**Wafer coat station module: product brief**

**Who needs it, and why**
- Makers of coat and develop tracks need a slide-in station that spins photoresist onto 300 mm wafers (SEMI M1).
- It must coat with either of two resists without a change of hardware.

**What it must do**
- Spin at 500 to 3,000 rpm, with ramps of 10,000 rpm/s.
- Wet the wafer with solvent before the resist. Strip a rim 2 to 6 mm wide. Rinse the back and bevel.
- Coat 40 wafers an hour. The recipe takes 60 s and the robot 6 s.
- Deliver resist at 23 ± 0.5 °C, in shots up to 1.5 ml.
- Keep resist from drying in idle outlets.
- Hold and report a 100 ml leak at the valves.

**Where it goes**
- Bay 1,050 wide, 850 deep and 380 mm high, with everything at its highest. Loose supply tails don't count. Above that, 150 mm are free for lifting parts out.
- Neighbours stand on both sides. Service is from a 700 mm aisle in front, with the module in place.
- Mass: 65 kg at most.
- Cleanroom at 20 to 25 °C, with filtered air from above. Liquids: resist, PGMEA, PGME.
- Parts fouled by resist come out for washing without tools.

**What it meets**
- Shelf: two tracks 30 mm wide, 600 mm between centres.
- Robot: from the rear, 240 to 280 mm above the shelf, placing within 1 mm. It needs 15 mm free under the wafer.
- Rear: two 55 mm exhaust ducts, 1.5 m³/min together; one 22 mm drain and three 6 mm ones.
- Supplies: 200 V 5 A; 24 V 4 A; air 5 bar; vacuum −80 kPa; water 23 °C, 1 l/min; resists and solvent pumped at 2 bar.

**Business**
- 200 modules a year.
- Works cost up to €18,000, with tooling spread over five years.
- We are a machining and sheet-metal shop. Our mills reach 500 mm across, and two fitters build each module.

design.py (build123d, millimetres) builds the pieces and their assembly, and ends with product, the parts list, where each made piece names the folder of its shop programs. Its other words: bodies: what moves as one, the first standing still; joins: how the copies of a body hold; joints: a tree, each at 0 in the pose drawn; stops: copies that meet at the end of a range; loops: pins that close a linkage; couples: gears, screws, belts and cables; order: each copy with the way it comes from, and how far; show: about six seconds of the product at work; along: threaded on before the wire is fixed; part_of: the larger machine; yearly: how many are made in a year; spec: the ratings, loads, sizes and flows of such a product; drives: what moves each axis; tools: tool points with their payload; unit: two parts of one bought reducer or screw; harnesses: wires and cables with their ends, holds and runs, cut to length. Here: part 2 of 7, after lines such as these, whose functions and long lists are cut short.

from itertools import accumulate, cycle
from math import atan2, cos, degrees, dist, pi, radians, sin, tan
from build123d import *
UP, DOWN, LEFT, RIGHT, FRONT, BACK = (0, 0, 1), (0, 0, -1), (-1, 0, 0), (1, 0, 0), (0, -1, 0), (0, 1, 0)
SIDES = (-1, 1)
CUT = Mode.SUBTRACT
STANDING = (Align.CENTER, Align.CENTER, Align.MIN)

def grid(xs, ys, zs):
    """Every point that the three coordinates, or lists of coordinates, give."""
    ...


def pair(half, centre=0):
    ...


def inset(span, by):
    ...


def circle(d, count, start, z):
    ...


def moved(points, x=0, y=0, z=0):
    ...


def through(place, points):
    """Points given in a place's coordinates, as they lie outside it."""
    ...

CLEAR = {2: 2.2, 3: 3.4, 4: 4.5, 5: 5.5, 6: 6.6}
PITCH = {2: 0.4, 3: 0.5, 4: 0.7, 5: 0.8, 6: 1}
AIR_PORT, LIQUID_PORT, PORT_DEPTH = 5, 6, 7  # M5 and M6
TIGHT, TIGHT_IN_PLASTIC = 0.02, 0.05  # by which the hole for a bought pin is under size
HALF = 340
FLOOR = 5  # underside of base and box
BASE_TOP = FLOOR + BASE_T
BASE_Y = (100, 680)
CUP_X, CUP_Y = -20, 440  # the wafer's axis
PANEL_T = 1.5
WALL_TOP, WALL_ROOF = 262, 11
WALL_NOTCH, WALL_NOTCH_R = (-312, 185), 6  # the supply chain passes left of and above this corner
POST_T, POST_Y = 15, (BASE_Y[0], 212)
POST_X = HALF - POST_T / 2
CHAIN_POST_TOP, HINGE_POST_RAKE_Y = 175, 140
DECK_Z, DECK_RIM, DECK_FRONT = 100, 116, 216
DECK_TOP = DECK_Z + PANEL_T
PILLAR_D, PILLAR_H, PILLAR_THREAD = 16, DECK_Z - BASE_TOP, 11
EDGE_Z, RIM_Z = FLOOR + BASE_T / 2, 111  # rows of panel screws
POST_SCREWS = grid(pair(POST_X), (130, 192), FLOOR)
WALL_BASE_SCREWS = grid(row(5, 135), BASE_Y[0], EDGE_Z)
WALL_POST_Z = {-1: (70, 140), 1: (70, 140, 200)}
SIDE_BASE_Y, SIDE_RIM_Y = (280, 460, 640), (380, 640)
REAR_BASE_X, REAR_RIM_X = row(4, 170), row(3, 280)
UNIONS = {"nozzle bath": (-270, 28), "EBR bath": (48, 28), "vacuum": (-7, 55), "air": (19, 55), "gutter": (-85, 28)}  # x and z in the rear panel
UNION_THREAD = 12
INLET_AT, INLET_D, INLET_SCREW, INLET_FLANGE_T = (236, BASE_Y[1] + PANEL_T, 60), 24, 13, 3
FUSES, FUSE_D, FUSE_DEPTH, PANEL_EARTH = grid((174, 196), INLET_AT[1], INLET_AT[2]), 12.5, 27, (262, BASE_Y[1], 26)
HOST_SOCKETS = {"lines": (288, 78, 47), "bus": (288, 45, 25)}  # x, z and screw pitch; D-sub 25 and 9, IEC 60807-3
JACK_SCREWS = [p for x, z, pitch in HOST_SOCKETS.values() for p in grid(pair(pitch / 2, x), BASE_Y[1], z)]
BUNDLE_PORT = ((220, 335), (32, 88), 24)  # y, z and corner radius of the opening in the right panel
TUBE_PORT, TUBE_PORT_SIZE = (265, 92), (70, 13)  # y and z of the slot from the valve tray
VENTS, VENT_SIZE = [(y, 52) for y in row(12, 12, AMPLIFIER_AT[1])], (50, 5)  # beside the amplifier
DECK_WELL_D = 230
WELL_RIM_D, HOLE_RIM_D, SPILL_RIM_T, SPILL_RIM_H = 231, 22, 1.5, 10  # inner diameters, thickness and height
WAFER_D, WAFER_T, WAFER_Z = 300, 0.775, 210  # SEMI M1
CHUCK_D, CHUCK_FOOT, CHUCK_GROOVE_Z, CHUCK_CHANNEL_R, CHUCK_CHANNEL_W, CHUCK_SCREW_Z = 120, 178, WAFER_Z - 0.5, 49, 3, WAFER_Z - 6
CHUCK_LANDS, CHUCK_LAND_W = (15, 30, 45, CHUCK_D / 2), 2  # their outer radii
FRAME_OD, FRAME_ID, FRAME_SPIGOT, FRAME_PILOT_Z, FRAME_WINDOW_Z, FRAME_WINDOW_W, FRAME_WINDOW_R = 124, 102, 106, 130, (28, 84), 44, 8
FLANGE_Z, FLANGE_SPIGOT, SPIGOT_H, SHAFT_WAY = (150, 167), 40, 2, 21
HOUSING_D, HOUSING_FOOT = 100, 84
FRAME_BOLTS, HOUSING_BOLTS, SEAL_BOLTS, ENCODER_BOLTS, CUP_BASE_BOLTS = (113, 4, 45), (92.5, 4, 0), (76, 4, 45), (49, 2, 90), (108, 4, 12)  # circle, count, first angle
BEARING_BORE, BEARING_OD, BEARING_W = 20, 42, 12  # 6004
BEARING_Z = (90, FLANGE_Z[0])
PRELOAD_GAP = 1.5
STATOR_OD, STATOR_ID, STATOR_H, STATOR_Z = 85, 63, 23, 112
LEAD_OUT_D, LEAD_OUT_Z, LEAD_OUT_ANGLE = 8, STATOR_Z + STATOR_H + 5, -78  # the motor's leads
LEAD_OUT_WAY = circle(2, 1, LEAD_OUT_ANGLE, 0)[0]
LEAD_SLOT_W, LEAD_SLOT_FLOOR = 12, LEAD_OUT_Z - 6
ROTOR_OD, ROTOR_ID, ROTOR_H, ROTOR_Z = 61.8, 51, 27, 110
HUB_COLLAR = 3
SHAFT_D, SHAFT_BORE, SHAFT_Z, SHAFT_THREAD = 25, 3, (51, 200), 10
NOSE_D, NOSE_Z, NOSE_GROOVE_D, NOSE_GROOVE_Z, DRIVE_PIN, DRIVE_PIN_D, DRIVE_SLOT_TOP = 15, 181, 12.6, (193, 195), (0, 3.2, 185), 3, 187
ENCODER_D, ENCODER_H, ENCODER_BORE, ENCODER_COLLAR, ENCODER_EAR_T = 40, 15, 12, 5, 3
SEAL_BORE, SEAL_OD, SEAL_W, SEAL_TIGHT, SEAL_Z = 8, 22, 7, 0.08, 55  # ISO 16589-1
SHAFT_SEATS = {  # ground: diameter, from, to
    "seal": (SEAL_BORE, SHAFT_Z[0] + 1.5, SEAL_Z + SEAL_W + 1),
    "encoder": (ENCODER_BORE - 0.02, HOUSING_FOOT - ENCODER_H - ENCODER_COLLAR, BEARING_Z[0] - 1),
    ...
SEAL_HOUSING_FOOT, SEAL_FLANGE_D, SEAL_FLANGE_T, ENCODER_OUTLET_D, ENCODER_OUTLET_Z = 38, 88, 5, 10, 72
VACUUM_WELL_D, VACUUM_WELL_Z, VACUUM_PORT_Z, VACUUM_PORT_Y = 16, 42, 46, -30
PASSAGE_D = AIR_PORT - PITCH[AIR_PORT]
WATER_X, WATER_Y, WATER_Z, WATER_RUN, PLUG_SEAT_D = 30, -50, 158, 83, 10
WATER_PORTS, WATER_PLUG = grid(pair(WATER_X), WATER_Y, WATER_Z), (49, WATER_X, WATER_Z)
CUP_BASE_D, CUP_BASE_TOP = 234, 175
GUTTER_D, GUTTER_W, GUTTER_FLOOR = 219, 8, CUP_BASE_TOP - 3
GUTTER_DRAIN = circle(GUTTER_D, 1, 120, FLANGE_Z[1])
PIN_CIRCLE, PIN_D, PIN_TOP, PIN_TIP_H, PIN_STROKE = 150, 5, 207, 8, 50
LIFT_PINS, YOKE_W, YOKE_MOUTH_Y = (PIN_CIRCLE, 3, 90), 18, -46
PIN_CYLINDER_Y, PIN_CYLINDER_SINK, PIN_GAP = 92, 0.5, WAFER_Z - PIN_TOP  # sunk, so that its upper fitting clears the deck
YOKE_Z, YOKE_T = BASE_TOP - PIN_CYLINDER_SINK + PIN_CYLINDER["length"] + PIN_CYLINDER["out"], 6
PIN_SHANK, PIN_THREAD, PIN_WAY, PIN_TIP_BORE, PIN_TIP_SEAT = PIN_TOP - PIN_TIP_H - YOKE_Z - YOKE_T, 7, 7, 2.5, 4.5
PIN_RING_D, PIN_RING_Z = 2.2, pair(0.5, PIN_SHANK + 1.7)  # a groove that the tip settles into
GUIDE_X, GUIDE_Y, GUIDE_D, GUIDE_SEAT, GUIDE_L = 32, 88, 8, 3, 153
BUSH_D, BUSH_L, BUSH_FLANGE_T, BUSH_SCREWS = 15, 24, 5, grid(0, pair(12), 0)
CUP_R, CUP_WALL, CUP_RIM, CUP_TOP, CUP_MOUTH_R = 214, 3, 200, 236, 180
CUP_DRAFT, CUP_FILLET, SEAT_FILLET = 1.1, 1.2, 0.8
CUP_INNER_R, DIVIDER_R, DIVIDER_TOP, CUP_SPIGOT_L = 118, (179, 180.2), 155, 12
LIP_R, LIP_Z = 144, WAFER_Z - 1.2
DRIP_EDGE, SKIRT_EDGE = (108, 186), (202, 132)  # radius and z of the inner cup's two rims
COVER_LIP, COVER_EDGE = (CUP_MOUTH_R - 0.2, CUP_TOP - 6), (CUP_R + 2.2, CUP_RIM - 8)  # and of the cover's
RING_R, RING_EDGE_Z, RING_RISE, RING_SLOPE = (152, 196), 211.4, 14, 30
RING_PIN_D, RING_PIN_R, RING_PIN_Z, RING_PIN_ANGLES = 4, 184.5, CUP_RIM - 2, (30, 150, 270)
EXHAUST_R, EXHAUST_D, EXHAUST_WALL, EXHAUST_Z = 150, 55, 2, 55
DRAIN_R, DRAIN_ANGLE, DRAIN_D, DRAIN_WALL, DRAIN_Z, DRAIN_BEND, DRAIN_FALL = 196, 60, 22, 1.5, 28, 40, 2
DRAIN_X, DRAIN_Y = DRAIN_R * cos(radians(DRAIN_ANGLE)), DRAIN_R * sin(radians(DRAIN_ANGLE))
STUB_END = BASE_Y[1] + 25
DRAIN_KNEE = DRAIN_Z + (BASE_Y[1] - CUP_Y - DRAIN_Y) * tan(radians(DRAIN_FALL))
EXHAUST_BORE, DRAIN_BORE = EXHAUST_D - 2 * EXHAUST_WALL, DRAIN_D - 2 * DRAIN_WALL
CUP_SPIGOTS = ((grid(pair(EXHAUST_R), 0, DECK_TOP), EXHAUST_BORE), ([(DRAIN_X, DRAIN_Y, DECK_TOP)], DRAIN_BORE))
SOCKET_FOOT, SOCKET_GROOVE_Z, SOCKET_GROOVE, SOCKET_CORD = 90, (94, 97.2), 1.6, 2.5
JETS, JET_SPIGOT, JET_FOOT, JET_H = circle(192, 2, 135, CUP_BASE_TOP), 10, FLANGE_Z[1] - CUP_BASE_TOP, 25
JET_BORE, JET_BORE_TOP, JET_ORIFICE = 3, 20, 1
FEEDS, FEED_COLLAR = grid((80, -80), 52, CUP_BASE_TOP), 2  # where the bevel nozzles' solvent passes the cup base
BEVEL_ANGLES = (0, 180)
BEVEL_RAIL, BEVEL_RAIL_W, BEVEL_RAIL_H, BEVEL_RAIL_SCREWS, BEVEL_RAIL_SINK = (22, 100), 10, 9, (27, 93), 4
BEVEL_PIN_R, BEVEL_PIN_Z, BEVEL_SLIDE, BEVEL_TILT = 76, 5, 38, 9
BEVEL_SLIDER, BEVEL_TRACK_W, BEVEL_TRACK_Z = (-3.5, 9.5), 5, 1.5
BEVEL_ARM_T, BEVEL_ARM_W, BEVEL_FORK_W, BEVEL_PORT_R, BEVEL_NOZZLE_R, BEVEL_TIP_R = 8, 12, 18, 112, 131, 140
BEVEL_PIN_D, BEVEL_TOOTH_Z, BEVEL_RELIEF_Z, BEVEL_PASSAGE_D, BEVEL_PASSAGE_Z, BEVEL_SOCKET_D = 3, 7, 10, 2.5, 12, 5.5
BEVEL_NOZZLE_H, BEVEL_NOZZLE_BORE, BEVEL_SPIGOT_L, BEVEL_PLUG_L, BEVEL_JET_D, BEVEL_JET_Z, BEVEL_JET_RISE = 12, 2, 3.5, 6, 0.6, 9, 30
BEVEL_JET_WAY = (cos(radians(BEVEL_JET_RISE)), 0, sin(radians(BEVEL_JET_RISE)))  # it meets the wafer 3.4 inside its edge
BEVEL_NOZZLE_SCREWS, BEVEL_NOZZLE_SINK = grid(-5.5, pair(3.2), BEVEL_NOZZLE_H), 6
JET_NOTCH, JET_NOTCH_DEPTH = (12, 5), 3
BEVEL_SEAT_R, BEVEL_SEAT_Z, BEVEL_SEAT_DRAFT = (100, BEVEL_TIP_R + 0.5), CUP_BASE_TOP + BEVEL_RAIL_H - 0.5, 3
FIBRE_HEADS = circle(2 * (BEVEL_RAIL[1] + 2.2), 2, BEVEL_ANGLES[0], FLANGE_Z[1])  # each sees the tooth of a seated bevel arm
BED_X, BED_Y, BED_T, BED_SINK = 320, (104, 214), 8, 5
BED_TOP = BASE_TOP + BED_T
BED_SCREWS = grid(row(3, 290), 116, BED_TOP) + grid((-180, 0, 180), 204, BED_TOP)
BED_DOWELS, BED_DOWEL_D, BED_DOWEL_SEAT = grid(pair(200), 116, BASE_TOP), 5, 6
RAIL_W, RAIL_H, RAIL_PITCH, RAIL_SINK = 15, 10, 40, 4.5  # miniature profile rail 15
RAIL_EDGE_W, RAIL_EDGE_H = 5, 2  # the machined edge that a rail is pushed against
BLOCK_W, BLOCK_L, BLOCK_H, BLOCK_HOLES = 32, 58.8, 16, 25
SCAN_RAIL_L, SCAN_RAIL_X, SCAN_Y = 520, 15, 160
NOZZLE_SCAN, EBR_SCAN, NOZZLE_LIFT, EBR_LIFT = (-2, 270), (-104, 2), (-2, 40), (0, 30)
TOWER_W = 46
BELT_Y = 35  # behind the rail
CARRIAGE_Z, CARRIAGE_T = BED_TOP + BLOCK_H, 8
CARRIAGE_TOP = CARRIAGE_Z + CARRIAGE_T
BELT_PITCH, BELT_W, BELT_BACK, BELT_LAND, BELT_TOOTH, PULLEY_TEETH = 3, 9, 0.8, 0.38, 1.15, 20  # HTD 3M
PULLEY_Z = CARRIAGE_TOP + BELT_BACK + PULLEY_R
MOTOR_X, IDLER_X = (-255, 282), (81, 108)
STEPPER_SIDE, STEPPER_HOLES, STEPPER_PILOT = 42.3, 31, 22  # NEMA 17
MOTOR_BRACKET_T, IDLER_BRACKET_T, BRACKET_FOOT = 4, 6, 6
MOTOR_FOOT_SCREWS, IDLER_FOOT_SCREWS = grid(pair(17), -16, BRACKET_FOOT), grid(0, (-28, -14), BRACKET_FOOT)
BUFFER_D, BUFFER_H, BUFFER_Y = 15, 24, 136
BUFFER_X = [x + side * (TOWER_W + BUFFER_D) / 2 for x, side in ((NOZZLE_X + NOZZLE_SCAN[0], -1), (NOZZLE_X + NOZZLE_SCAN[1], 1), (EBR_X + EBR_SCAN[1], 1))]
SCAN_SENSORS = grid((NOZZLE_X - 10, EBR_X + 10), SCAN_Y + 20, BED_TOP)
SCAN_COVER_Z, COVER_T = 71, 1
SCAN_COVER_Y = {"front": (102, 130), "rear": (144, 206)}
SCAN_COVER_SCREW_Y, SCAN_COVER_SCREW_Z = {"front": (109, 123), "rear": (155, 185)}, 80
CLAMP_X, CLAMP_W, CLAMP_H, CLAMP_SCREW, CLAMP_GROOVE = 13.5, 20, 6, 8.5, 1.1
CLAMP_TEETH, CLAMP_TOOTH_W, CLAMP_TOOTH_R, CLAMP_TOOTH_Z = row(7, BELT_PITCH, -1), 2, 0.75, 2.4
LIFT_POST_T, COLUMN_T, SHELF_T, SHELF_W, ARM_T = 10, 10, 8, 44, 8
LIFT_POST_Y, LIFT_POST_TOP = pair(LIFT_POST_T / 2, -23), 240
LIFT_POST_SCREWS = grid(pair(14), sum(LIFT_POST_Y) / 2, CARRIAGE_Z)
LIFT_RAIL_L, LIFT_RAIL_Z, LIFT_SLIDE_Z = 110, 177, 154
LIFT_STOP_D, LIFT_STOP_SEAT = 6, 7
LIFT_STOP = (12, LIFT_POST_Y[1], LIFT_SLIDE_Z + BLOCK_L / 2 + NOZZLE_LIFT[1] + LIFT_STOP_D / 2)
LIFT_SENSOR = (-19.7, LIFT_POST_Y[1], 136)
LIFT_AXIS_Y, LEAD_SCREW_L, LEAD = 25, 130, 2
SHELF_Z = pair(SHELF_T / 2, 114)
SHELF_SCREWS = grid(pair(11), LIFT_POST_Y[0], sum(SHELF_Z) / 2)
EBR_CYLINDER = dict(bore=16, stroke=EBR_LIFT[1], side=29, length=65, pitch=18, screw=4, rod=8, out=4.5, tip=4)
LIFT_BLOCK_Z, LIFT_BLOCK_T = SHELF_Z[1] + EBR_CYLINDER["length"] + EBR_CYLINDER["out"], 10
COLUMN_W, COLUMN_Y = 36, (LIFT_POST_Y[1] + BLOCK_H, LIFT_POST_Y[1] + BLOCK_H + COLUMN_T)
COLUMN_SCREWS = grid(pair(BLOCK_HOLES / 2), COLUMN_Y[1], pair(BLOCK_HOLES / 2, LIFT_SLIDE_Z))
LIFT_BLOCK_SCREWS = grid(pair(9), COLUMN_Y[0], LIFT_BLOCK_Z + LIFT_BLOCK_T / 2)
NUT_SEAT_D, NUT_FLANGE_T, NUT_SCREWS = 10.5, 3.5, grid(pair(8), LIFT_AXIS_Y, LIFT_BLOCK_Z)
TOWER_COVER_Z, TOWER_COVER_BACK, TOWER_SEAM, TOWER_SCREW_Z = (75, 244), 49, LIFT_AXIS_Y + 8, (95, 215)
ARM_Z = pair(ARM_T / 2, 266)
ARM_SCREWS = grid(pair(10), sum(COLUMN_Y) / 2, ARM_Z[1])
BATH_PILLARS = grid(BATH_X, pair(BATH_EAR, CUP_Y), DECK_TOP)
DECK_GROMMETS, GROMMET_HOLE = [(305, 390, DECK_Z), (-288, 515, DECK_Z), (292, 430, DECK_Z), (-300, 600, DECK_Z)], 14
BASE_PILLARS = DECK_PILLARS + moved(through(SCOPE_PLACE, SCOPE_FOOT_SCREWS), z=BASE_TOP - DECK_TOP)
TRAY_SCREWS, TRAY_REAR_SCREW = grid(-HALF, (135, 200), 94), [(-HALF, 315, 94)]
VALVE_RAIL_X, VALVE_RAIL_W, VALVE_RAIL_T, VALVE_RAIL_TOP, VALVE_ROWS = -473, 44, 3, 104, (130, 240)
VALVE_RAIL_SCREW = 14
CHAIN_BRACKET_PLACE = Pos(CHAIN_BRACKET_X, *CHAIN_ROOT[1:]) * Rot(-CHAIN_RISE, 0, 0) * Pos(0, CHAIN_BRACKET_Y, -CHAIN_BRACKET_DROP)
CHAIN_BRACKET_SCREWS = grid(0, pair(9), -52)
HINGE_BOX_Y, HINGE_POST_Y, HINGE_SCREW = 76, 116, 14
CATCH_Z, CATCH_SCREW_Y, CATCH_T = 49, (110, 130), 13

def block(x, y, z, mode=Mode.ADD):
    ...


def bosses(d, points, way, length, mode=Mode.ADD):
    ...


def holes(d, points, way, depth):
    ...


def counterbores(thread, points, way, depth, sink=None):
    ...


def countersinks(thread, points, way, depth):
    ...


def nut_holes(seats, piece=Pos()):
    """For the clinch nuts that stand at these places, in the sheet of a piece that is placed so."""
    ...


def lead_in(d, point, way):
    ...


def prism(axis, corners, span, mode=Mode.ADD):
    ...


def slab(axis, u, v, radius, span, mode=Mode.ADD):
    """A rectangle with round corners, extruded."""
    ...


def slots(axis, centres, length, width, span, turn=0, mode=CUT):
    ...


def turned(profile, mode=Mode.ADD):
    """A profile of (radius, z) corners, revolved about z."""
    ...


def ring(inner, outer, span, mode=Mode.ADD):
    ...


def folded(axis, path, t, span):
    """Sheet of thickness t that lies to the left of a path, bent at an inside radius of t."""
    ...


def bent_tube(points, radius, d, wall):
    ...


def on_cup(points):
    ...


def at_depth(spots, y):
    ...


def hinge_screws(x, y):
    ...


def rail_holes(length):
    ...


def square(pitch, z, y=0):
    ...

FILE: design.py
def end_post(side, top):
    """What both posts share: the plate on its middle plane, with the threads for base, wall and scan covers."""
    block(pair(POST_T / 2), POST_Y, (BASE_TOP, top))
    holes(6, [(0, y, BASE_TOP) for x, y, z in POST_SCREWS[:2]], UP, 16)
    holes(4, grid(0, POST_Y[0], WALL_POST_Z[side]), BACK, 11)
    holes(3, grid(-side * POST_T / 2, [y for ys in SCAN_COVER_SCREW_Y.values() for y in ys], SCAN_COVER_SCREW_Z), (side, 0, 0), 7)


def make_hinge_post():
    with BuildPart() as post:
        end_post(1, WALL_TOP)
        prism("X", [(HINGE_POST_RAKE_Y, WALL_TOP), (POST_Y[1], WALL_TOP), (POST_Y[1], DECK_RIM)], pair(POST_T), CUT)
        holes(4, hinge_screws(POST_T / 2, HINGE_POST_Y), LEFT, 10)
    return post.part


def make_chain_post():
    with BuildPart() as post:
        end_post(-1, CHAIN_POST_TOP)
        holes(4, moved(TRAY_SCREWS, x=POST_X), RIGHT, 10)
        holes(3, grid(-POST_T / 2, pair(VALVE_RAIL_SCREW, VALVE_ROWS[0]), RIM_Z) + grid(-POST_T / 2, CATCH_SCREW_Y, CATCH_Z), RIGHT, 8)
        holes(4, moved(through(CHAIN_BRACKET_PLACE, CHAIN_BRACKET_SCREWS), x=POST_X), LEFT, 10)
    return post.part


def make_pillar():
    with BuildPart() as pillar:
        Cylinder(PILLAR_D / 2, PILLAR_H, align=STANDING)
        chamfer(pillar.edges().filter_by(GeomType.CIRCLE), 0.5)
        holes(5, [(0, 0, 0)], UP, PILLAR_THREAD)
        holes(5, [(0, 0, PILLAR_H)], DOWN, PILLAR_THREAD)
    return pillar.part


def wall_screws():
    return WALL_BASE_SCREWS + [p for side in SIDES for p in grid(side * POST_X, BASE_Y[0], WALL_POST_Z[side])]


def make_front_wall():
    with BuildPart() as wall:
        folded("X", [(0, FLOOR), (0, WALL_TOP), (-WALL_ROOF, WALL_TOP)], PANEL_T, pair(HALF))  # the flange roofs the gap to the box
        slab("Y", (-HALF - 10, WALL_NOTCH[0]), (WALL_NOTCH[1], WALL_TOP + 10), WALL_NOTCH_R, (-15, 1), CUT)
        holes(CLEAR[4], moved(wall_screws(), y=-BASE_Y[0]), FRONT, PANEL_T)
    return wall.part


def side_panel(front):
    slab("X", (front, BASE_Y[1]), (FLOOR, DECK_RIM), 2, (0, PANEL_T))
    holes(CLEAR[4], grid(0, SIDE_BASE_Y, EDGE_Z), RIGHT, PANEL_T)
    holes(CLEAR[3], grid(0, SIDE_RIM_Y, RIM_Z), RIGHT, PANEL_T)


def make_left_panel():
    with BuildPart() as panel:
        side_panel(BASE_Y[0])
        slots("X", [TUBE_PORT], *TUBE_PORT_SIZE, (0, PANEL_T))
        holes(CLEAR[4], moved(TRAY_SCREWS, x=HALF), RIGHT, PANEL_T)
        nut_holes(NUTS["Left panel"], *PLACES["Left panel"])
        holes(CLEAR[3], grid(0, [y for middle in VALVE_ROWS for y in pair(VALVE_RAIL_SCREW, middle)], RIM_Z) + grid(0, CATCH_SCREW_Y, CATCH_Z), RIGHT, PANEL_T)
    return panel.part


def make_right_panel():
    with BuildPart() as panel:
        side_panel(POST_Y[1] - 20)
        slab("X", *BUNDLE_PORT, (0, PANEL_T), CUT)
        slots("X", VENTS, *VENT_SIZE, (0, PANEL_T), 90)
    return panel.part


def make_rear_panel():
    with BuildPart() as panel:
        slab("Y", pair(HALF), (FLOOR, DECK_RIM), 2, (0, PANEL_T))
        holes(CLEAR[4], grid(REAR_BASE_X, 0, EDGE_Z), BACK, PANEL_T)
        holes(CLEAR[3], grid(REAR_RIM_X, 0, RIM_Z), BACK, PANEL_T)
        holes(EXHAUST_D + 3, grid(pair(EXHAUST_R, CUP_X), 0, EXHAUST_Z), BACK, PANEL_T)
        holes(DRAIN_D + 3, [(CUP_X + DRAIN_X, 0, DRAIN_Z)], BACK, PANEL_T)
        holes(UNION_THREAD + 0.5, at_depth(UNIONS.values(), 0), BACK, PANEL_T)
        holes(INLET_D + 0.5, [(INLET_AT[0], 0, INLET_AT[2])], BACK, PANEL_T)
        nut_holes(NUTS["Rear panel"], *PLACES["Rear panel"])
        holes(CLEAR[3], moved(JACK_SCREWS, y=-BASE_Y[1]), BACK, PANEL_T)
        holes(FUSE_D + 0.2, moved(FUSES, y=-INLET_AT[1]), BACK, PANEL_T)
        holes(CLEAR[4], moved([PANEL_EARTH], y=-BASE_Y[1]), BACK, PANEL_T)
        for x, z, pitch in HOST_SOCKETS.values():
            slab("Y", pair(pitch / 2 - 3.5, x), pair(5, z), 2, (0, PANEL_T), CUT)
    return panel.part


def make_deck():
    """Its rim stiffens it and takes the panels' screws; its corners are welded shut."""
    y = (DECK_FRONT, BASE_Y[1])
    with BuildPart() as deck:
        folded("X", [(y[0], DECK_RIM), (y[0], DECK_Z), (y[1], DECK_Z), (y[1], DECK_RIM)], PANEL_T, inset(pair(HALF), 2 * PANEL_T))
        folded("Y", [(-HALF, DECK_RIM), (-HALF, DECK_Z), (HALF, DECK_Z), (HALF, DECK_RIM)], PANEL_T, inset(y, 2 * PANEL_T))
        holes(DECK_WELL_D, on_cup([(0, 0, DECK_Z)]), UP, PANEL_T)
        holes(EXHAUST_D + 0.2, on_cup(grid(pair(EXHAUST_R), 0, DECK_Z)), UP, PANEL_T)
        holes(DRAIN_D + 0.2, on_cup([(DRAIN_X, DRAIN_Y, DECK_Z)]), UP, PANEL_T)
        holes(CLEAR[5], moved(BASE_PILLARS, z=PILLAR_H) + moved(BATH_PILLARS, z=-PANEL_T), UP, PANEL_T)
        holes(GROMMET_HOLE, DECK_GROMMETS, UP, PANEL_T)
        nut_holes(NUTS["Deck"])
    return deck.part


def make_well_rim():
    """Keeps a spill on the deck out of the well; it stands inside the outer cup's bore."""
    return sleeve(WELL_RIM_D, WELL_RIM_D + 2 * SPILL_RIM_T, SPILL_RIM_H)


def make_hole_rim():
    """The same round a tube hole and its grommet."""
    return sleeve(HOLE_RIM_D, HOLE_RIM_D + 2 * SPILL_RIM_T, SPILL_RIM_H)


def mitred_tube(length):
    """Along z from the corner, where it is cut at 45 degrees, short on the +y side."""
    with BuildPart() as tube:
        ring(EXHAUST_BORE, EXHAUST_D, (-EXHAUST_D, length))
        prism("X", [(-EXHAUST_D, -EXHAUST_D), (EXHAUST_D, -EXHAUST_D), (EXHAUST_D, EXHAUST_D)], pair(EXHAUST_D), CUT)
    return tube.part


def make_exhaust_riser():
    return mitred_tube(SOCKET_FOOT - EXHAUST_Z)


def make_exhaust_pipe():
    return mitred_tube(STUB_END - CUP_Y)


def make_drain_pipe():
    reach = STUB_END - CUP_Y - DRAIN_Y
    with BuildPart() as pipe:
        bent_tube([(0, 0, SOCKET_FOOT - DRAIN_KNEE), (0, 0, 0), (0, reach, -reach * tan(radians(DRAIN_FALL)))], DRAIN_BEND, DRAIN_D, DRAIN_WALL)
    return pipe.part


def pipe_socket(pipe, bore):
    """Joins a pipe to the deck; the cup's spigot plugs into its O-ring."""
    r, neck = bore / 2, pipe / 2
    with BuildPart() as socket:
        turned([(r, SOCKET_FOOT), (neck, SOCKET_FOOT), (neck + 2, SOCKET_FOOT + 2), (neck + 2, DECK_Z), (neck, DECK_Z), (neck, DECK_TOP), (r + 0.6, DECK_TOP), (r, DECK_Z)])
        ring(bore, bore + 2 * SOCKET_GROOVE, SOCKET_GROOVE_Z, CUT)
    return socket.part


def make_exhaust_socket():
    return pipe_socket(EXHAUST_D, EXHAUST_BORE)


def make_drain_socket():
    return pipe_socket(DRAIN_D, DRAIN_BORE)


# Spindle and lift pins: on the wafer's axis, at their working height, but for the rotor hub, yoke, pin and tip, which start from their own origin


def make_motor_frame():
    """Its spigot stands in the base; the top of its bore centres the motor."""
    foot, top, spigot, pilot = BASE_TOP - SPIGOT_H + 0.3, FLANGE_Z[0], FRAME_SPIGOT / 2 - 0.04, HOUSING_D / 2
    with BuildPart() as frame:
        turned([(FRAME_ID / 2, foot), (spigot - 0.5, foot), (spigot, foot + 0.5), (spigot, BASE_TOP), (FRAME_OD / 2, BASE_TOP), (FRAME_OD / 2, top), (pilot + 0.6, top), (pilot, top - 1.5),
                (pilot, FRAME_PILOT_Z), (FRAME_ID / 2, FRAME_PILOT_Z - 2)])
        for axis, span in (("Y", (-FRAME_OD, 0)), ("X", (0, FRAME_OD))):
            slab(axis, pair(FRAME_WINDOW_W / 2), FRAME_WINDOW_Z, FRAME_WINDOW_R, span, CUT)  # windows for vacuum line and encoder cable
        with Locations(Rot(0, 0, LEAD_OUT_ANGLE)):
            block((0, FRAME_OD), pair(LEAD_SLOT_W / 2), (LEAD_SLOT_FLOOR, top), CUT)  # the motor's lead sinks into this slot as the motor is lowered
        holes(5, circle(*FRAME_BOLTS, BASE_TOP), UP, 10)
        holes(5, circle(*FRAME_BOLTS, top), DOWN, 10)
    return frame.part


def make_motor_housing():
    rim, seat, top, r = HOUSING_FOOT - SPIGOT_H, BEARING_Z[0], FLANGE_Z[0], HOUSING_D / 2 - 0.04
    with BuildPart() as housing:
        turned([(18, HOUSING_FOOT), (SEAL_FLANGE_D / 2, HOUSING_FOOT), (SEAL_FLANGE_D / 2, rim), (r - 1, rim), (r, HOUSING_FOOT), (r, top), (STATOR_OD / 2 + 0.5, top),
                (STATOR_OD / 2 + 0.025, top - 1), (STATOR_OD / 2 + 0.025, STATOR_Z), (41.3, STATOR_Z), (41.3, seat + BEARING_W),
                (BEARING_OD / 2 + 0.5, seat + BEARING_W), (BEARING_OD / 2, seat + BEARING_W - 0.5), (BEARING_OD / 2, seat), (18, seat)])
        holes(4, circle(*HOUSING_BOLTS, top), DOWN, 9)
        holes(LEAD_OUT_D, [(0, 0, LEAD_OUT_Z)], LEAD_OUT_WAY, HOUSING_D)
        holes(4, circle(*SEAL_BOLTS, HOUSING_FOOT), UP, 9)
        holes(3, circle(*ENCODER_BOLTS, HOUSING_FOOT), UP, 7)
    return housing.part


def make_motor_flange():
    """Carries the upper bearing and centres the cup base; tempered water runs round it through three drillings."""
    foot, top = FLANGE_Z
    roof, spigot, crown = foot + BEARING_W + PRELOAD_GAP, FLANGE_SPIGOT / 2 - 0.03, top + SPIGOT_H - 0.3
    with BuildPart() as flange:
        turned([(BEARING_OD / 2 + 0.5, foot - 3), (STATOR_OD / 2 - 0.5, foot - 3), (STATOR_OD / 2, foot - 2.5), (STATOR_OD / 2, foot), (FRAME_OD / 2, foot), (FRAME_OD / 2, top), (spigot, top),
                (spigot, crown - 0.5), (spigot - 0.5, crown), (SHAFT_WAY / 2, crown), (SHAFT_WAY / 2, roof), (BEARING_OD / 2, roof), (BEARING_OD / 2, foot - 2.5)])
        for side in SIDES:
            slab("Z", pair(20, side * (WATER_X + 9)), (WATER_Y - 20, WATER_Y), 5.5, FLANGE_Z, CUT)  # seats of the water elbows
        holes(PASSAGE_D, WATER_PORTS, BACK, WATER_RUN)
        holes(AIR_PORT, WATER_PORTS, BACK, PORT_DEPTH)
        holes(PLUG_SEAT_D, [WATER_PLUG], RIGHT, 15)
        holes(PASSAGE_D, [WATER_PLUG], LEFT, WATER_RUN)
        holes(AIR_PORT, [WATER_PLUG], LEFT, PORT_DEPTH)
        counterbores(5, circle(*FRAME_BOLTS, top), DOWN, top - foot)
        counterbores(4, circle(*HOUSING_BOLTS, top), DOWN, top - foot)
        holes(4, circle(*CUP_BASE_BOLTS, top), DOWN, 8)
    return flange.part


def make_spindle_shaft():
    foot, top = SHAFT_Z
    seal, encoder, lower, hub, upper, nose = ([(d / 2, z) for z in span] for d, *span in SHAFT_SEATS.values())
    collar, relief, neck = 13.25, 12.25, 9.5
    with BuildPart() as shaft:
        turned([(0, foot), (SEAL_BORE / 2 - 0.8, foot), *seal, (ENCODER_BORE / 2 - 0.4, seal[1][1]), *encoder, (neck, encoder[1][1]), *lower, (collar, lower[1][1]), (collar, hub[0][1]), *hub,
                (relief, hub[1][1] + 1), (relief, upper[0][1]), *upper, (neck, upper[1][1] + 1), (neck, NOSE_Z), *nose, (NOSE_D / 2 - 0.5, top), (0, top)])
        ring(NOSE_GROOVE_D, NOSE_D, NOSE_GROOVE_Z, CUT)  # for the O-ring
        holes(SHAFT_BORE, [(0, 0, foot)], UP, top - foot)
        holes(5, [(0, 0, top)], DOWN, SHAFT_THREAD)
        holes(DRIVE_PIN_D, [DRIVE_PIN], BACK, NOSE_D / 2)
    return shaft.part


def make_rotor_hub():
    with BuildPart() as hub:
        turned([(SHAFT_D / 2, 1 - HUB_COLLAR), (SHAFT_D / 2 + 0.3, -HUB_COLLAR), (ROTOR_ID / 2 + 2, -HUB_COLLAR), (ROTOR_ID / 2 + 2, 0), (ROTOR_ID / 2 - 0.02, 0),
                (ROTOR_ID / 2 - 0.02, ROTOR_H - 0.5), (ROTOR_ID / 2 - 0.5, ROTOR_H), (SHAFT_D / 2 + 0.5, ROTOR_H), (SHAFT_D / 2, ROTOR_H - 0.5)])
    return hub.part


def make_seal_housing():
    """Covers the encoder and feeds vacuum into the shaft's foot. Its rim stands in a recess of the motor housing."""
    foot, under, rim = SEAL_HOUSING_FOOT, HOUSING_FOOT - SEAL_FLANGE_T, SEAL_FLANGE_D / 2 - 0.03
    with BuildPart() as housing:
        turned([(0, foot), (31.5, foot), (32, foot + 0.5), (32, under), (rim, under), (rim, HOUSING_FOOT - 0.5), (rim - 0.5, HOUSING_FOOT), (29, HOUSING_FOOT), (29, SEAL_Z + SEAL_W + 1),
                (SEAL_OD / 2 + 0.5, SEAL_Z + SEAL_W + 1), (SEAL_OD / 2, SEAL_Z + SEAL_W), (SEAL_OD / 2, SEAL_Z), (0, SEAL_Z)])
        holes(VACUUM_WELL_D, [(0, 0, VACUUM_WELL_Z)], UP, SEAL_Z - VACUUM_WELL_Z)
        block(pair(15), (-40, VACUUM_PORT_Y), pair(VACUUM_PORT_Z - foot, VACUUM_PORT_Z), CUT)
        holes(PASSAGE_D, [(0, VACUUM_PORT_Y, VACUUM_PORT_Z)], BACK, -VACUUM_PORT_Y)
        holes(AIR_PORT, [(0, VACUUM_PORT_Y, VACUUM_PORT_Z)], BACK, PORT_DEPTH)
        holes(ENCODER_OUTLET_D, [(0, 0, ENCODER_OUTLET_Z)], RIGHT, 35)
        holes(CLEAR[4], circle(*SEAL_BOLTS, under), UP, SEAL_FLANGE_T)
    return housing.part


def make_chuck():
    """The wafer lies on concentric lands; the hood at the foot turns round the cup base's collar."""
    r, grooves = CHUCK_D / 2, (CHUCK_GROOVE_Z, WAFER_Z)
    with BuildPart() as chuck:
        turned([(0, SHAFT_Z[1]), (NOSE_D / 2, SHAFT_Z[1]), (NOSE_D / 2, NOSE_Z + 2.5), (NOSE_D / 2 + 0.6, NOSE_Z + 1), (14, NOSE_Z + 1), (14, CHUCK_FOOT), (16, CHUCK_FOOT),
                (16, WAFER_Z - 9, 3), (r, WAFER_Z - 3), (r, WAFER_Z), (0, WAFER_Z)])
        for inner, outer in zip(CHUCK_LANDS, CHUCK_LANDS[1:]):
            ring(2 * inner, 2 * (outer - CHUCK_LAND_W), grooves, CUT)
        holes(2 * (CHUCK_LANDS[0] - CHUCK_LAND_W), [(0, 0, CHUCK_GROOVE_Z)], UP, 1)
        for turn in (0, 90):
            slots("Z", [(0, 0)], 2 * CHUCK_CHANNEL_R + CHUCK_CHANNEL_W, CHUCK_CHANNEL_W, grooves, turn)  # join the grooves
        counterbores(5, [(0, 0, WAFER_Z)], DOWN, WAFER_Z - SHAFT_Z[1], WAFER_Z - CHUCK_SCREW_Z)
        slots("Z", [(0, 7.2)], 13.4, DRIVE_PIN_D + 0.05, (NOSE_Z, DRIVE_SLOT_TOP), 90)  # takes the drive pin
    return chuck.part


def make_cup_base():
    """Rinse that runs back down the inner cup drips into the gutter."""
    foot, top = FLANGE_Z[1], CUP_BASE_TOP
    with BuildPart() as base:
        turned([(SHAFT_WAY / 2, foot + SPIGOT_H), (FLANGE_SPIGOT / 2, foot + SPIGOT_H), (FLANGE_SPIGOT / 2, foot + 0.5), (FLANGE_SPIGOT / 2 + 0.5, foot), (CUP_BASE_D / 2, foot),
                (CUP_BASE_D / 2, top - 1), (CUP_BASE_D / 2 - 1, top), (13, top), (13, NOSE_Z), (SHAFT_WAY / 2, NOSE_Z)])
        ring(*pair(GUTTER_W, GUTTER_D), (GUTTER_FLOOR, top), CUT)
        holes(LIQUID_PORT, GUTTER_DRAIN, UP, top - foot)
        counterbores(4, circle(*CUP_BASE_BOLTS, top), DOWN, top - foot)
        holes(PIN_WAY, circle(*LIFT_PINS, top), DOWN, top - foot)
        holes(JET_SPIGOT, JETS + FEEDS, DOWN, top - foot)
        holes(3, [p for r in BEVEL_RAIL_SCREWS for p in circle(2 * r, 2, BEVEL_ANGLES[0], foot)] + FIBRE_HEADS, UP, top - foot)
    return base.part


def make_pin_yoke():
    with BuildPart() as yoke:
        Cylinder((PIN_CIRCLE + YOKE_W) / 2, YOKE_T, align=STANDING)
        slab("Z", pair(GUIDE_X + 12), (50, PIN_CYLINDER_Y + 14), 10, (0, YOKE_T))
        fillet(yoke.edges().filter_by(Axis.Z).filter_by_position(Axis.Y, 60, 80), 8)
        holes(PIN_CIRCLE - YOKE_W, [(0, 0, 0)], UP, YOKE_T)
        block(pair(PIN_CIRCLE), (-PIN_CIRCLE, YOKE_MOUTH_Y), (0, YOKE_T), CUT)  # open to the front, past the water fittings
        holes(CLEAR[3], circle(*LIFT_PINS, 0), UP, YOKE_T)
        with Locations(*grid(pair(GUIDE_X), GUIDE_Y, 0)):
            holes(BUSH_D, [(0, 0, 0)], UP, YOKE_T)
            holes(3, BUSH_SCREWS, UP, YOKE_T)
        countersinks(6, [(0, PIN_CYLINDER_Y, YOKE_T)], DOWN, YOKE_T)
    return yoke.part


def make_lift_pin():
    spigot = (PIN_TIP_BORE + TIGHT_IN_PLASTIC) / 2
    with BuildPart() as pin:
        turned([(0, 0), (PIN_D / 2, 0), (PIN_D / 2, PIN_SHANK), (spigot, PIN_SHANK), (spigot, PIN_SHANK + 3.5), (1, PIN_SHANK + 4), (0, PIN_SHANK + 4)])
        ring(PIN_RING_D, PIN_D, PIN_RING_Z, CUT)
        holes(3, [(0, 0, 0)], UP, PIN_THREAD)
    return pin.part


def make_pin_tip():
    with BuildPart() as tip:
        turned([(0, 0), (PIN_D / 2, 0), (PIN_D / 2, PIN_TIP_H, 1.5), (0, PIN_TIP_H)])
        holes(PIN_TIP_BORE, [(0, 0, 0)], UP, PIN_TIP_SEAT)
        holes(PIN_TIP_BORE - 0.2, [(0, 0, 0)], UP, PIN_TIP_SEAT + 0.6)
    return tip.part


# Cup


def make_outer_cup():
    """Trough outside the dividing wall, exhaust chamber inside it."""
    foot, floor, outer, inner = DECK_TOP, DECK_TOP + CUP_WALL, CUP_R - 1, CUP_INNER_R + 0.8
    outer_lean, inner_lean, taper = ((top - foot) * tan(radians(CUP_DRAFT)) for top in (CUP_RIM, CUP_BASE_TOP, DIVIDER_TOP))
    with BuildPart() as cup:
        turned([(inner + inner_lean, foot, 3), (outer - outer_lean, foot, 3), (outer, CUP_RIM), (outer - 3, CUP_RIM), (outer - 3 - outer_lean, floor, CUP_FILLET),
                (DIVIDER_R[1] + taper, floor, CUP_FILLET), (DIVIDER_R[1], DIVIDER_TOP), (DIVIDER_R[0], DIVIDER_TOP), (DIVIDER_R[0] - taper, floor, CUP_FILLET),
                (inner + 2.7 + inner_lean, floor, CUP_FILLET), (inner + 2.7, CUP_BASE_TOP), (inner, CUP_BASE_TOP)])
        for points, bore in CUP_SPIGOTS:
            r = bore / 2 - 0.3
            with Locations(*moved(points, z=-CUP_SPIGOT_L)):
                Cone(r - 0.9, r - 0.2, 2, align=STANDING)
                with Locations((0, 0, 2)):
                    Cone(r - 0.2, r, CUP_SPIGOT_L - 2, align=STANDING)
                Cone(r - 2.8, r - 2.5, CUP_SPIGOT_L + CUP_WALL, align=STANDING, mode=CUT)
        fillet(cup.edges().filter_by(GeomType.CIRCLE).filter_by_position(Axis.Z, *pair(0.1, foot)).filter_by(lambda root: root.radius < EXHAUST_D), SEAT_FILLET)
        add(ring_seats(), mode=CUT)
    return cup.part


def ring_seats():
    """The three notches in the outer cup's rim that the airflow ring's pins lie in."""
    with BuildPart(mode=Mode.PRIVATE) as seats:
        with BuildSketch(Plane.XY.offset(RING_PIN_Z - RING_PIN_D / 2)):
            with PolarLocations(CUP_R, len(RING_PIN_ANGLES), RING_PIN_ANGLES[0]):
                Rectangle(12, RING_PIN_D + 0.3)
        extrude(amount=5, taper=-3)
        fillet(seats.edges().group_by(Axis.Z)[0], CUP_FILLET)
    return seats.part


def make_inner_cup():
    seat, r = CUP_BASE_TOP, CUP_INNER_R
    with BuildPart() as cup:
        turned([DRIP_EDGE, (r + 2.2, 193.9, 0.8), (r + 2.5, seat), (r + 3.9, seat, 0.4), (r + 4.1, seat - 4), (r + 5.1, seat - 4), (r + 5.4, 195.6, 0.8),
                (LIP_R - 1, LIP_Z - 4.2, 3), (198, 170.3, 1.5), (SKIRT_EDGE[0] - 2.8, SKIRT_EDGE[1]), SKIRT_EDGE, (201.5, 172, 4),
                (LIP_R + 1.5, LIP_Z - 2, 1), (LIP_R + 1.4, LIP_Z), (LIP_R - 1.5, LIP_Z), (DRIP_EDGE[0] + 0.2, 190)])
        add(bevel_seats(), mode=CUT)
    return cup.part


def bevel_seats():
    """The two gaps in the inner cup that the bevel nozzles lie in, and the notches in its lip that pass their jets."""
    with BuildPart(mode=Mode.PRIVATE) as seats:
        with BuildSketch(Plane.XY.offset(BEVEL_SEAT_Z)):
            with PolarLocations(sum(BEVEL_SEAT_R) / 2, 2, BEVEL_ANGLES[0]):
                Rectangle(BEVEL_SEAT_R[1] - BEVEL_SEAT_R[0], BEVEL_ARM_W + 0.6)
        extrude(amount=WAFER_Z - BEVEL_SEAT_Z, taper=-BEVEL_SEAT_DRAFT)
        with BuildSketch(Plane.XY.offset(LIP_Z - JET_NOTCH_DEPTH)):
            with PolarLocations(LIP_R, 2, BEVEL_ANGLES[0]):
                Rectangle(*JET_NOTCH)
        extrude(amount=WAFER_Z - LIP_Z + JET_NOTCH_DEPTH, taper=-BEVEL_SEAT_DRAFT)
    return seats.part


def make_airflow_ring():
    inner, outer = RING_R
    low = RING_EDGE_Z - 0.3 - (outer - 1 - inner) * tan(radians(RING_SLOPE))
    with BuildPart() as flow:
        turned([(inner, RING_EDGE_Z - 0.3), (outer - 1, low), (outer, low), (outer, RING_EDGE_Z), (185, RING_EDGE_Z + RING_RISE), (183, RING_EDGE_Z + RING_RISE), (inner, RING_EDGE_Z + 0.3)])
        with PolarLocations(0, len(RING_PIN_ANGLES), RING_PIN_ANGLES[0]):
            holes(RING_PIN_D - TIGHT_IN_PLASTIC, [(RING_PIN_R, 0, RING_PIN_Z)], RIGHT, 15)
    return flow.part


def make_cup_cover():
    """The lip inside the mouth checks backflow."""
    with BuildPart() as cover:
        turned([(CUP_R - 4, CUP_RIM), (CUP_R - 0.2, CUP_RIM, SEAT_FILLET), (CUP_R + 0.1, COVER_EDGE[1]), COVER_EDGE, (CUP_R + 2, CUP_RIM + 1), (CUP_R - 0.8, CUP_RIM + 4, 1.5), (CUP_R - 1.2, 218, 5),
                (196, CUP_TOP, 5), (CUP_MOUTH_R, CUP_TOP), COVER_LIP, (CUP_MOUTH_R + 2.3, COVER_LIP[1]), (CUP_MOUTH_R + 2.8, CUP_TOP - 3.2, 1.5), (194.7, CUP_TOP - 3.2, 2), (CUP_R - 4.4, 216.7, 2)])
    return cover.part


def cup_base_spigot():
    """The profile of what is pressed into the cup base, from the axis to the collar."""
    r = (JET_SPIGOT + TIGHT_IN_PLASTIC) / 2
    return [(0, JET_FOOT), (r - 0.3, JET_FOOT), (r, JET_FOOT + 1), (r, 0), (6, 0)]


def make_back_rinse_jet():
    with BuildPart() as jet:
        turned([*cup_base_spigot(), (6, JET_H - 7), (1.5, JET_H), (0, JET_H)])
        holes(LIQUID_PORT, [(0, 0, JET_FOOT)], UP, PORT_DEPTH)
        holes(JET_BORE, [(0, 0, JET_FOOT)], UP, JET_BORE_TOP - JET_FOOT)
        holes(JET_ORIFICE, [(0, 0, JET_BORE_TOP)], UP, JET_H)
    return jet.part


def make_feed_bush():
    with BuildPart() as bush:
        turned([*cup_base_spigot(), (6, FEED_COLLAR), (0, FEED_COLLAR)])
        Hole(LIQUID_PORT / 2)
    return bush.part


def make_bevel_rail():
    with BuildPart() as rail:
        slab("Z", BEVEL_RAIL, pair(BEVEL_RAIL_W / 2), 1, (0, BEVEL_RAIL_H))
        slots("Y", [(BEVEL_PIN_R - BEVEL_SLIDE / 2, BEVEL_PIN_Z)], BEVEL_SLIDE + BEVEL_PIN_D + 0.1, BEVEL_PIN_D + 0.1, pair(BEVEL_RAIL_W))
        slots("Z", [(BEVEL_PIN_R + sum(BEVEL_SLIDER) / 2 - BEVEL_SLIDE / 2, 0)], BEVEL_SLIDE + BEVEL_SLIDER[1] - BEVEL_SLIDER[0] + 0.5, BEVEL_TRACK_W, (BEVEL_TRACK_Z, BEVEL_RAIL_H))
        counterbores(3, grid(BEVEL_RAIL_SCREWS, 0, BEVEL_RAIL_H), DOWN, BEVEL_RAIL_H, BEVEL_RAIL_SINK)
    return rail.part


def make_bevel_slider():
    """Runs in the rail's track and carries the arm's pivot."""
    with BuildPart() as slider:
        slots("Z", [(sum(BEVEL_SLIDER) / 2, 0)], BEVEL_SLIDER[1] - BEVEL_SLIDER[0], BEVEL_TRACK_W - 0.1, (BEVEL_TRACK_Z + 0.05, BEVEL_RAIL_H - 0.5), mode=Mode.ADD)
        holes(BEVEL_PIN_D - TIGHT, [(0, -BEVEL_TRACK_W / 2, BEVEL_PIN_Z)], BACK, BEVEL_TRACK_W)
    return slider.part


def make_bevel_arm():
    """Straddles its rail; the tooth drops over the rail's end and keeps the nozzle in its seat."""
    under, top, heel, tooth = BEVEL_RAIL_H, BEVEL_RAIL_H + BEVEL_ARM_T, BEVEL_PIN_R - 6, BEVEL_RAIL[1] + 0.2
    fork = (heel, BEVEL_PIN_R + 8)
    side = [*[(x, BEVEL_FORK_W / 2) for x in fork], (BEVEL_PIN_R + 14, BEVEL_ARM_W / 2, 8), (BEVEL_TIP_R, BEVEL_ARM_W / 2)]
    gap = pair(BEVEL_RAIL_W / 2 + 0.1)
    with BuildPart() as arm:
        prism("Z", [(x, -y, *r) for x, y, *r in side] + side[::-1], (under, top))
        block(fork, pair(BEVEL_FORK_W / 2), (1.5, under))
        block(fork, gap, (0, under), CUT)
        slab("Z", (heel - 10, BEVEL_PIN_R + 4), gap, 3.2, (under, BEVEL_RELIEF_Z), CUT)  # the heel meets the rail at full tilt
        block((tooth, tooth + 4), pair(BEVEL_ARM_W / 2), (BEVEL_TOOTH_Z, under))
        holes(BEVEL_PIN_D + 0.1, [(BEVEL_PIN_R, -BEVEL_FORK_W / 2, BEVEL_PIN_Z)], BACK, BEVEL_FORK_W)
        holes(LIQUID_PORT - PITCH[LIQUID_PORT], grid((BEVEL_PORT_R, BEVEL_NOZZLE_R), 0, top), DOWN, 6.4)
        holes(BEVEL_SOCKET_D, [(BEVEL_NOZZLE_R, 0, top)], DOWN, 3.6)
        lead_in(BEVEL_SOCKET_D, (BEVEL_NOZZLE_R, 0, top), DOWN)
        holes(LIQUID_PORT, [(BEVEL_PORT_R, 0, top)], DOWN, 4.6)
        holes(BEVEL_PASSAGE_D, [(BEVEL_TIP_R, 0, BEVEL_PASSAGE_Z)], LEFT, BEVEL_TIP_R - BEVEL_PORT_R)
        holes(3, [(BEVEL_TIP_R, 0, BEVEL_PASSAGE_Z)], LEFT, BEVEL_PLUG_L + 1)
        holes(2, moved(BEVEL_NOZZLE_SCREWS, BEVEL_NOZZLE_R, 0, top - BEVEL_NOZZLE_H), DOWN, BEVEL_ARM_T)
    return arm.part


def make_bevel_nozzle():
    with BuildPart() as nozzle:
        prism("Y", [(-9, 0), (7, 0), (7, 3.5), (2, BEVEL_NOZZLE_H), (-9, BEVEL_NOZZLE_H)], pair(BEVEL_ARM_W / 2))
        bosses(BEVEL_SOCKET_D + TIGHT_IN_PLASTIC, [(0, 0, 0)], DOWN, BEVEL_SPIGOT_L)
        holes(BEVEL_NOZZLE_BORE, [(0, 0, -BEVEL_SPIGOT_L)], UP, BEVEL_SPIGOT_L + BEVEL_JET_Z + 1)
        holes(BEVEL_JET_D, [(0, 0, BEVEL_JET_Z)], BEVEL_JET_WAY, 10)
        counterbores(2, BEVEL_NOZZLE_SCREWS, DOWN, BEVEL_NOZZLE_H, BEVEL_NOZZLE_SINK)
    return nozzle.part

# Scan units


def make_scan_bed():
    with BuildPart() as bed:
        slab("Z", pair(BED_X), BED_Y, 3, (BASE_TOP, BED_TOP))
        block(pair(BED_X), (SCAN_Y - RAIL_W / 2 - RAIL_EDGE_W, SCAN_Y - RAIL_W / 2), (BED_TOP, BED_TOP + RAIL_EDGE_H))
        counterbores(5, BED_SCREWS, DOWN, BED_T, BED_SINK)
        holes(BED_DOWEL_D + TIGHT, BED_DOWELS[:1], UP, BED_T)
        slots("Z", [BED_DOWELS[1][:2]], BED_DOWEL_D + 3, BED_DOWEL_D + TIGHT, (BASE_TOP, BED_TOP))
        holes(3, grid([SCAN_RAIL_X + x for x in rail_holes(SCAN_RAIL_L)], SCAN_Y, BED_TOP) + SCAN_SENSORS, DOWN, BED_T)
        holes(5, grid(BUFFER_X, BUFFER_Y, BED_TOP), DOWN, BED_T)
        for xs, screws in ((MOTOR_X, MOTOR_FOOT_SCREWS), (IDLER_X, IDLER_FOOT_SCREWS)):
            holes(4, [p for x in xs for p in moved(screws, x, BED_Y[1], BED_TOP - BRACKET_FOOT)], DOWN, BED_T)
    return bed.part


def make_motor_bracket():
    axis = PULLEY_Z - BED_TOP
    with BuildPart() as bracket:
        prism("X", [(-24, 0), (0, 0), (0, 57), (-MOTOR_BRACKET_T, 57), (-MOTOR_BRACKET_T, BRACKET_FOOT), (-24, BRACKET_FOOT)], pair(23))
        holes(STEPPER_PILOT + 0.1, [(0, 0, axis)], FRONT, MOTOR_BRACKET_T)
        holes(CLEAR[3], grid(pair(STEPPER_HOLES / 2), 0, pair(STEPPER_HOLES / 2, axis)), FRONT, MOTOR_BRACKET_T)
        holes(CLEAR[4], MOTOR_FOOT_SCREWS, DOWN, BRACKET_FOOT)
    return bracket.part


def make_idler_bracket():
    with BuildPart() as bracket:
        prism("X", [(-34, 0), (0, 0), (0, 43), (-IDLER_BRACKET_T, 43), (-IDLER_BRACKET_T, BRACKET_FOOT), (-34, BRACKET_FOOT)], pair(10))
        holes(5, [(0, 0, PULLEY_Z - BED_TOP)], FRONT, IDLER_BRACKET_T)
        slots("Z", [p[:2] for p in IDLER_FOOT_SCREWS], 10, CLEAR[4], (0, BRACKET_FOOT))  # to tighten the belt
    return bracket.part


def carriage(side):
    """The tongue for the belt lies on the side toward the motor."""
    half, tongue = TOWER_W / 2, CLAMP_X - CLAMP_W / 2
    corners = [(-half, LIFT_POST_Y[0]), (half, LIFT_POST_Y[0]), (half, BELT_Y + 12), (tongue, BELT_Y + 12), (tongue, 18, 7), (-half, 18)]
    with BuildPart() as plate:
        prism("Z", [(side * c[0], *c[1:]) for c in corners[::side]], (CARRIAGE_Z, CARRIAGE_TOP))
        counterbores(3, square(BLOCK_HOLES, CARRIAGE_TOP), DOWN, CARRIAGE_T)
        counterbores(4, LIFT_POST_SCREWS, UP, CARRIAGE_T)
        holes(3, grid(side * CLAMP_X, pair(CLAMP_SCREW, BELT_Y), CARRIAGE_Z), UP, CARRIAGE_T)
    return plate.part


def make_nozzle_carriage():
    return carriage(-1)


def make_ebr_carriage():
    return carriage(1)


def make_belt_clamp():
    with BuildPart() as clamp:
        block(pair(CLAMP_W / 2), pair(12), (0, CLAMP_H))
        block(pair(CLAMP_W / 2), pair(BELT_W / 2 + 1.2), (0, CLAMP_GROOVE), CUT)
        for x in CLAMP_TEETH:
            slab("Z", pair(CLAMP_TOOTH_W / 2, x), pair(BELT_W / 2 + CLAMP_TOOTH_R), CLAMP_TOOTH_R, (0, CLAMP_TOOTH_Z), CUT)  # take the belt's teeth
        holes(CLEAR[3], grid(0, pair(CLAMP_SCREW), 0), UP, CLAMP_H)
    return clamp.part


def scan_cover(which):
    """The lip along its front keeps it from sagging."""
    end, (front, back), top = HALF - POST_T, SCAN_COVER_Y[which], SCAN_COVER_Z + PANEL_T
    with BuildPart() as cover:
        folded("Y", [(-end, SCAN_COVER_Z + 15), (-end, SCAN_COVER_Z), (end, SCAN_COVER_Z), (end, SCAN_COVER_Z + 15)], PANEL_T, (front + 2 * PANEL_T, back))
        folded("X", [(back, top), (front, top), (front, top - 9)], PANEL_T, pair(end - 2 * PANEL_T))
        holes(CLEAR[3], grid(-end, SCAN_COVER_SCREW_Y[which], SCAN_COVER_SCREW_Z), RIGHT, 2 * end)
    return cover.part


def make_front_scan_cover():
    return scan_cover("front")


def make_rear_scan_cover():
    return scan_cover("rear")


def make_lift_post():
    with BuildPart() as post:
        block(pair(TOWER_W / 2), LIFT_POST_Y, (CARRIAGE_TOP, LIFT_POST_TOP))
        block((-RAIL_W / 2 - RAIL_EDGE_W, -RAIL_W / 2), (LIFT_POST_Y[1], LIFT_POST_Y[1] + RAIL_EDGE_H), pair(LIFT_RAIL_L / 2, LIFT_RAIL_Z))
        holes(4, moved(LIFT_POST_SCREWS, z=CARRIAGE_T), UP, 10)
        holes(3, grid(0, LIFT_POST_Y[1], [LIFT_RAIL_Z + z for z in rail_holes(LIFT_RAIL_L)]) + [LIFT_SENSOR], FRONT, LIFT_POST_T)
        holes(LIFT_STOP_D - TIGHT, [LIFT_STOP], FRONT, LIFT_STOP_SEAT)
        counterbores(4, SHELF_SCREWS, BACK, LIFT_POST_T)
        for side in SIDES:
            holes(3, grid(side * TOWER_W / 2, sum(LIFT_POST_Y) / 2, TOWER_SCREW_Z), (-side, 0, 0), 7)
    return post.part


def shelf(reach):
    block(pair(SHELF_W / 2), (LIFT_POST_Y[1], LIFT_AXIS_Y + reach), SHELF_Z)
    holes(4, moved(SHELF_SCREWS, y=LIFT_POST_T), BACK, 9)


def make_motor_shelf():
    with BuildPart() as plate:
        shelf(21)
        prism("Z", [(-SHELF_W / 2, LIFT_POST_Y[1]), (-16, LIFT_POST_Y[1]), (-16, -8, 9), (-SHELF_W / 2, 0)], SHELF_Z, CUT)  # the home sensor's cable passes here
        holes(STEPPER_PILOT + 0.1, [(0, LIFT_AXIS_Y, SHELF_Z[0])], UP, SHELF_T)
        counterbores(3, square(STEPPER_HOLES, SHELF_Z[1], LIFT_AXIS_Y), DOWN, SHELF_T)
    return plate.part


def make_cylinder_shelf():
    with BuildPart() as plate:
        shelf(15)
        counterbores(4, square(EBR_CYLINDER["pitch"], SHELF_Z[0], LIFT_AXIS_Y), UP, SHELF_T)
    return plate.part


def make_lift_column():
    with BuildPart() as column:
        block(pair(COLUMN_W / 2), COLUMN_Y, (SHELF_Z[1] - NOZZLE_LIFT[0], ARM_Z[0]))
        counterbores(3, COLUMN_SCREWS, FRONT, COLUMN_T)
        counterbores(4, LIFT_BLOCK_SCREWS, BACK, COLUMN_T)
        holes(4, moved(ARM_SCREWS, z=-ARM_T), DOWN, 11)
    return column.part


def lift_block():
    block(pair(14), (COLUMN_Y[1], LIFT_AXIS_Y + 12), (LIFT_BLOCK_Z, LIFT_BLOCK_Z + LIFT_BLOCK_T))
    holes(4, moved(LIFT_BLOCK_SCREWS, y=COLUMN_T), BACK, 9)


def make_nut_block():
    with BuildPart() as lifter:
        lift_block()
        holes(NUT_SEAT_D, [(0, LIFT_AXIS_Y, LIFT_BLOCK_Z)], UP, LIFT_BLOCK_T)
        holes(3, NUT_SCREWS, UP, LIFT_BLOCK_T)
    return lifter.part


def make_rod_block():
    with BuildPart() as lifter:
        lift_block()
        holes(CLEAR[4], [(0, LIFT_AXIS_Y, LIFT_BLOCK_Z)], UP, LIFT_BLOCK_T)
    return lifter.part
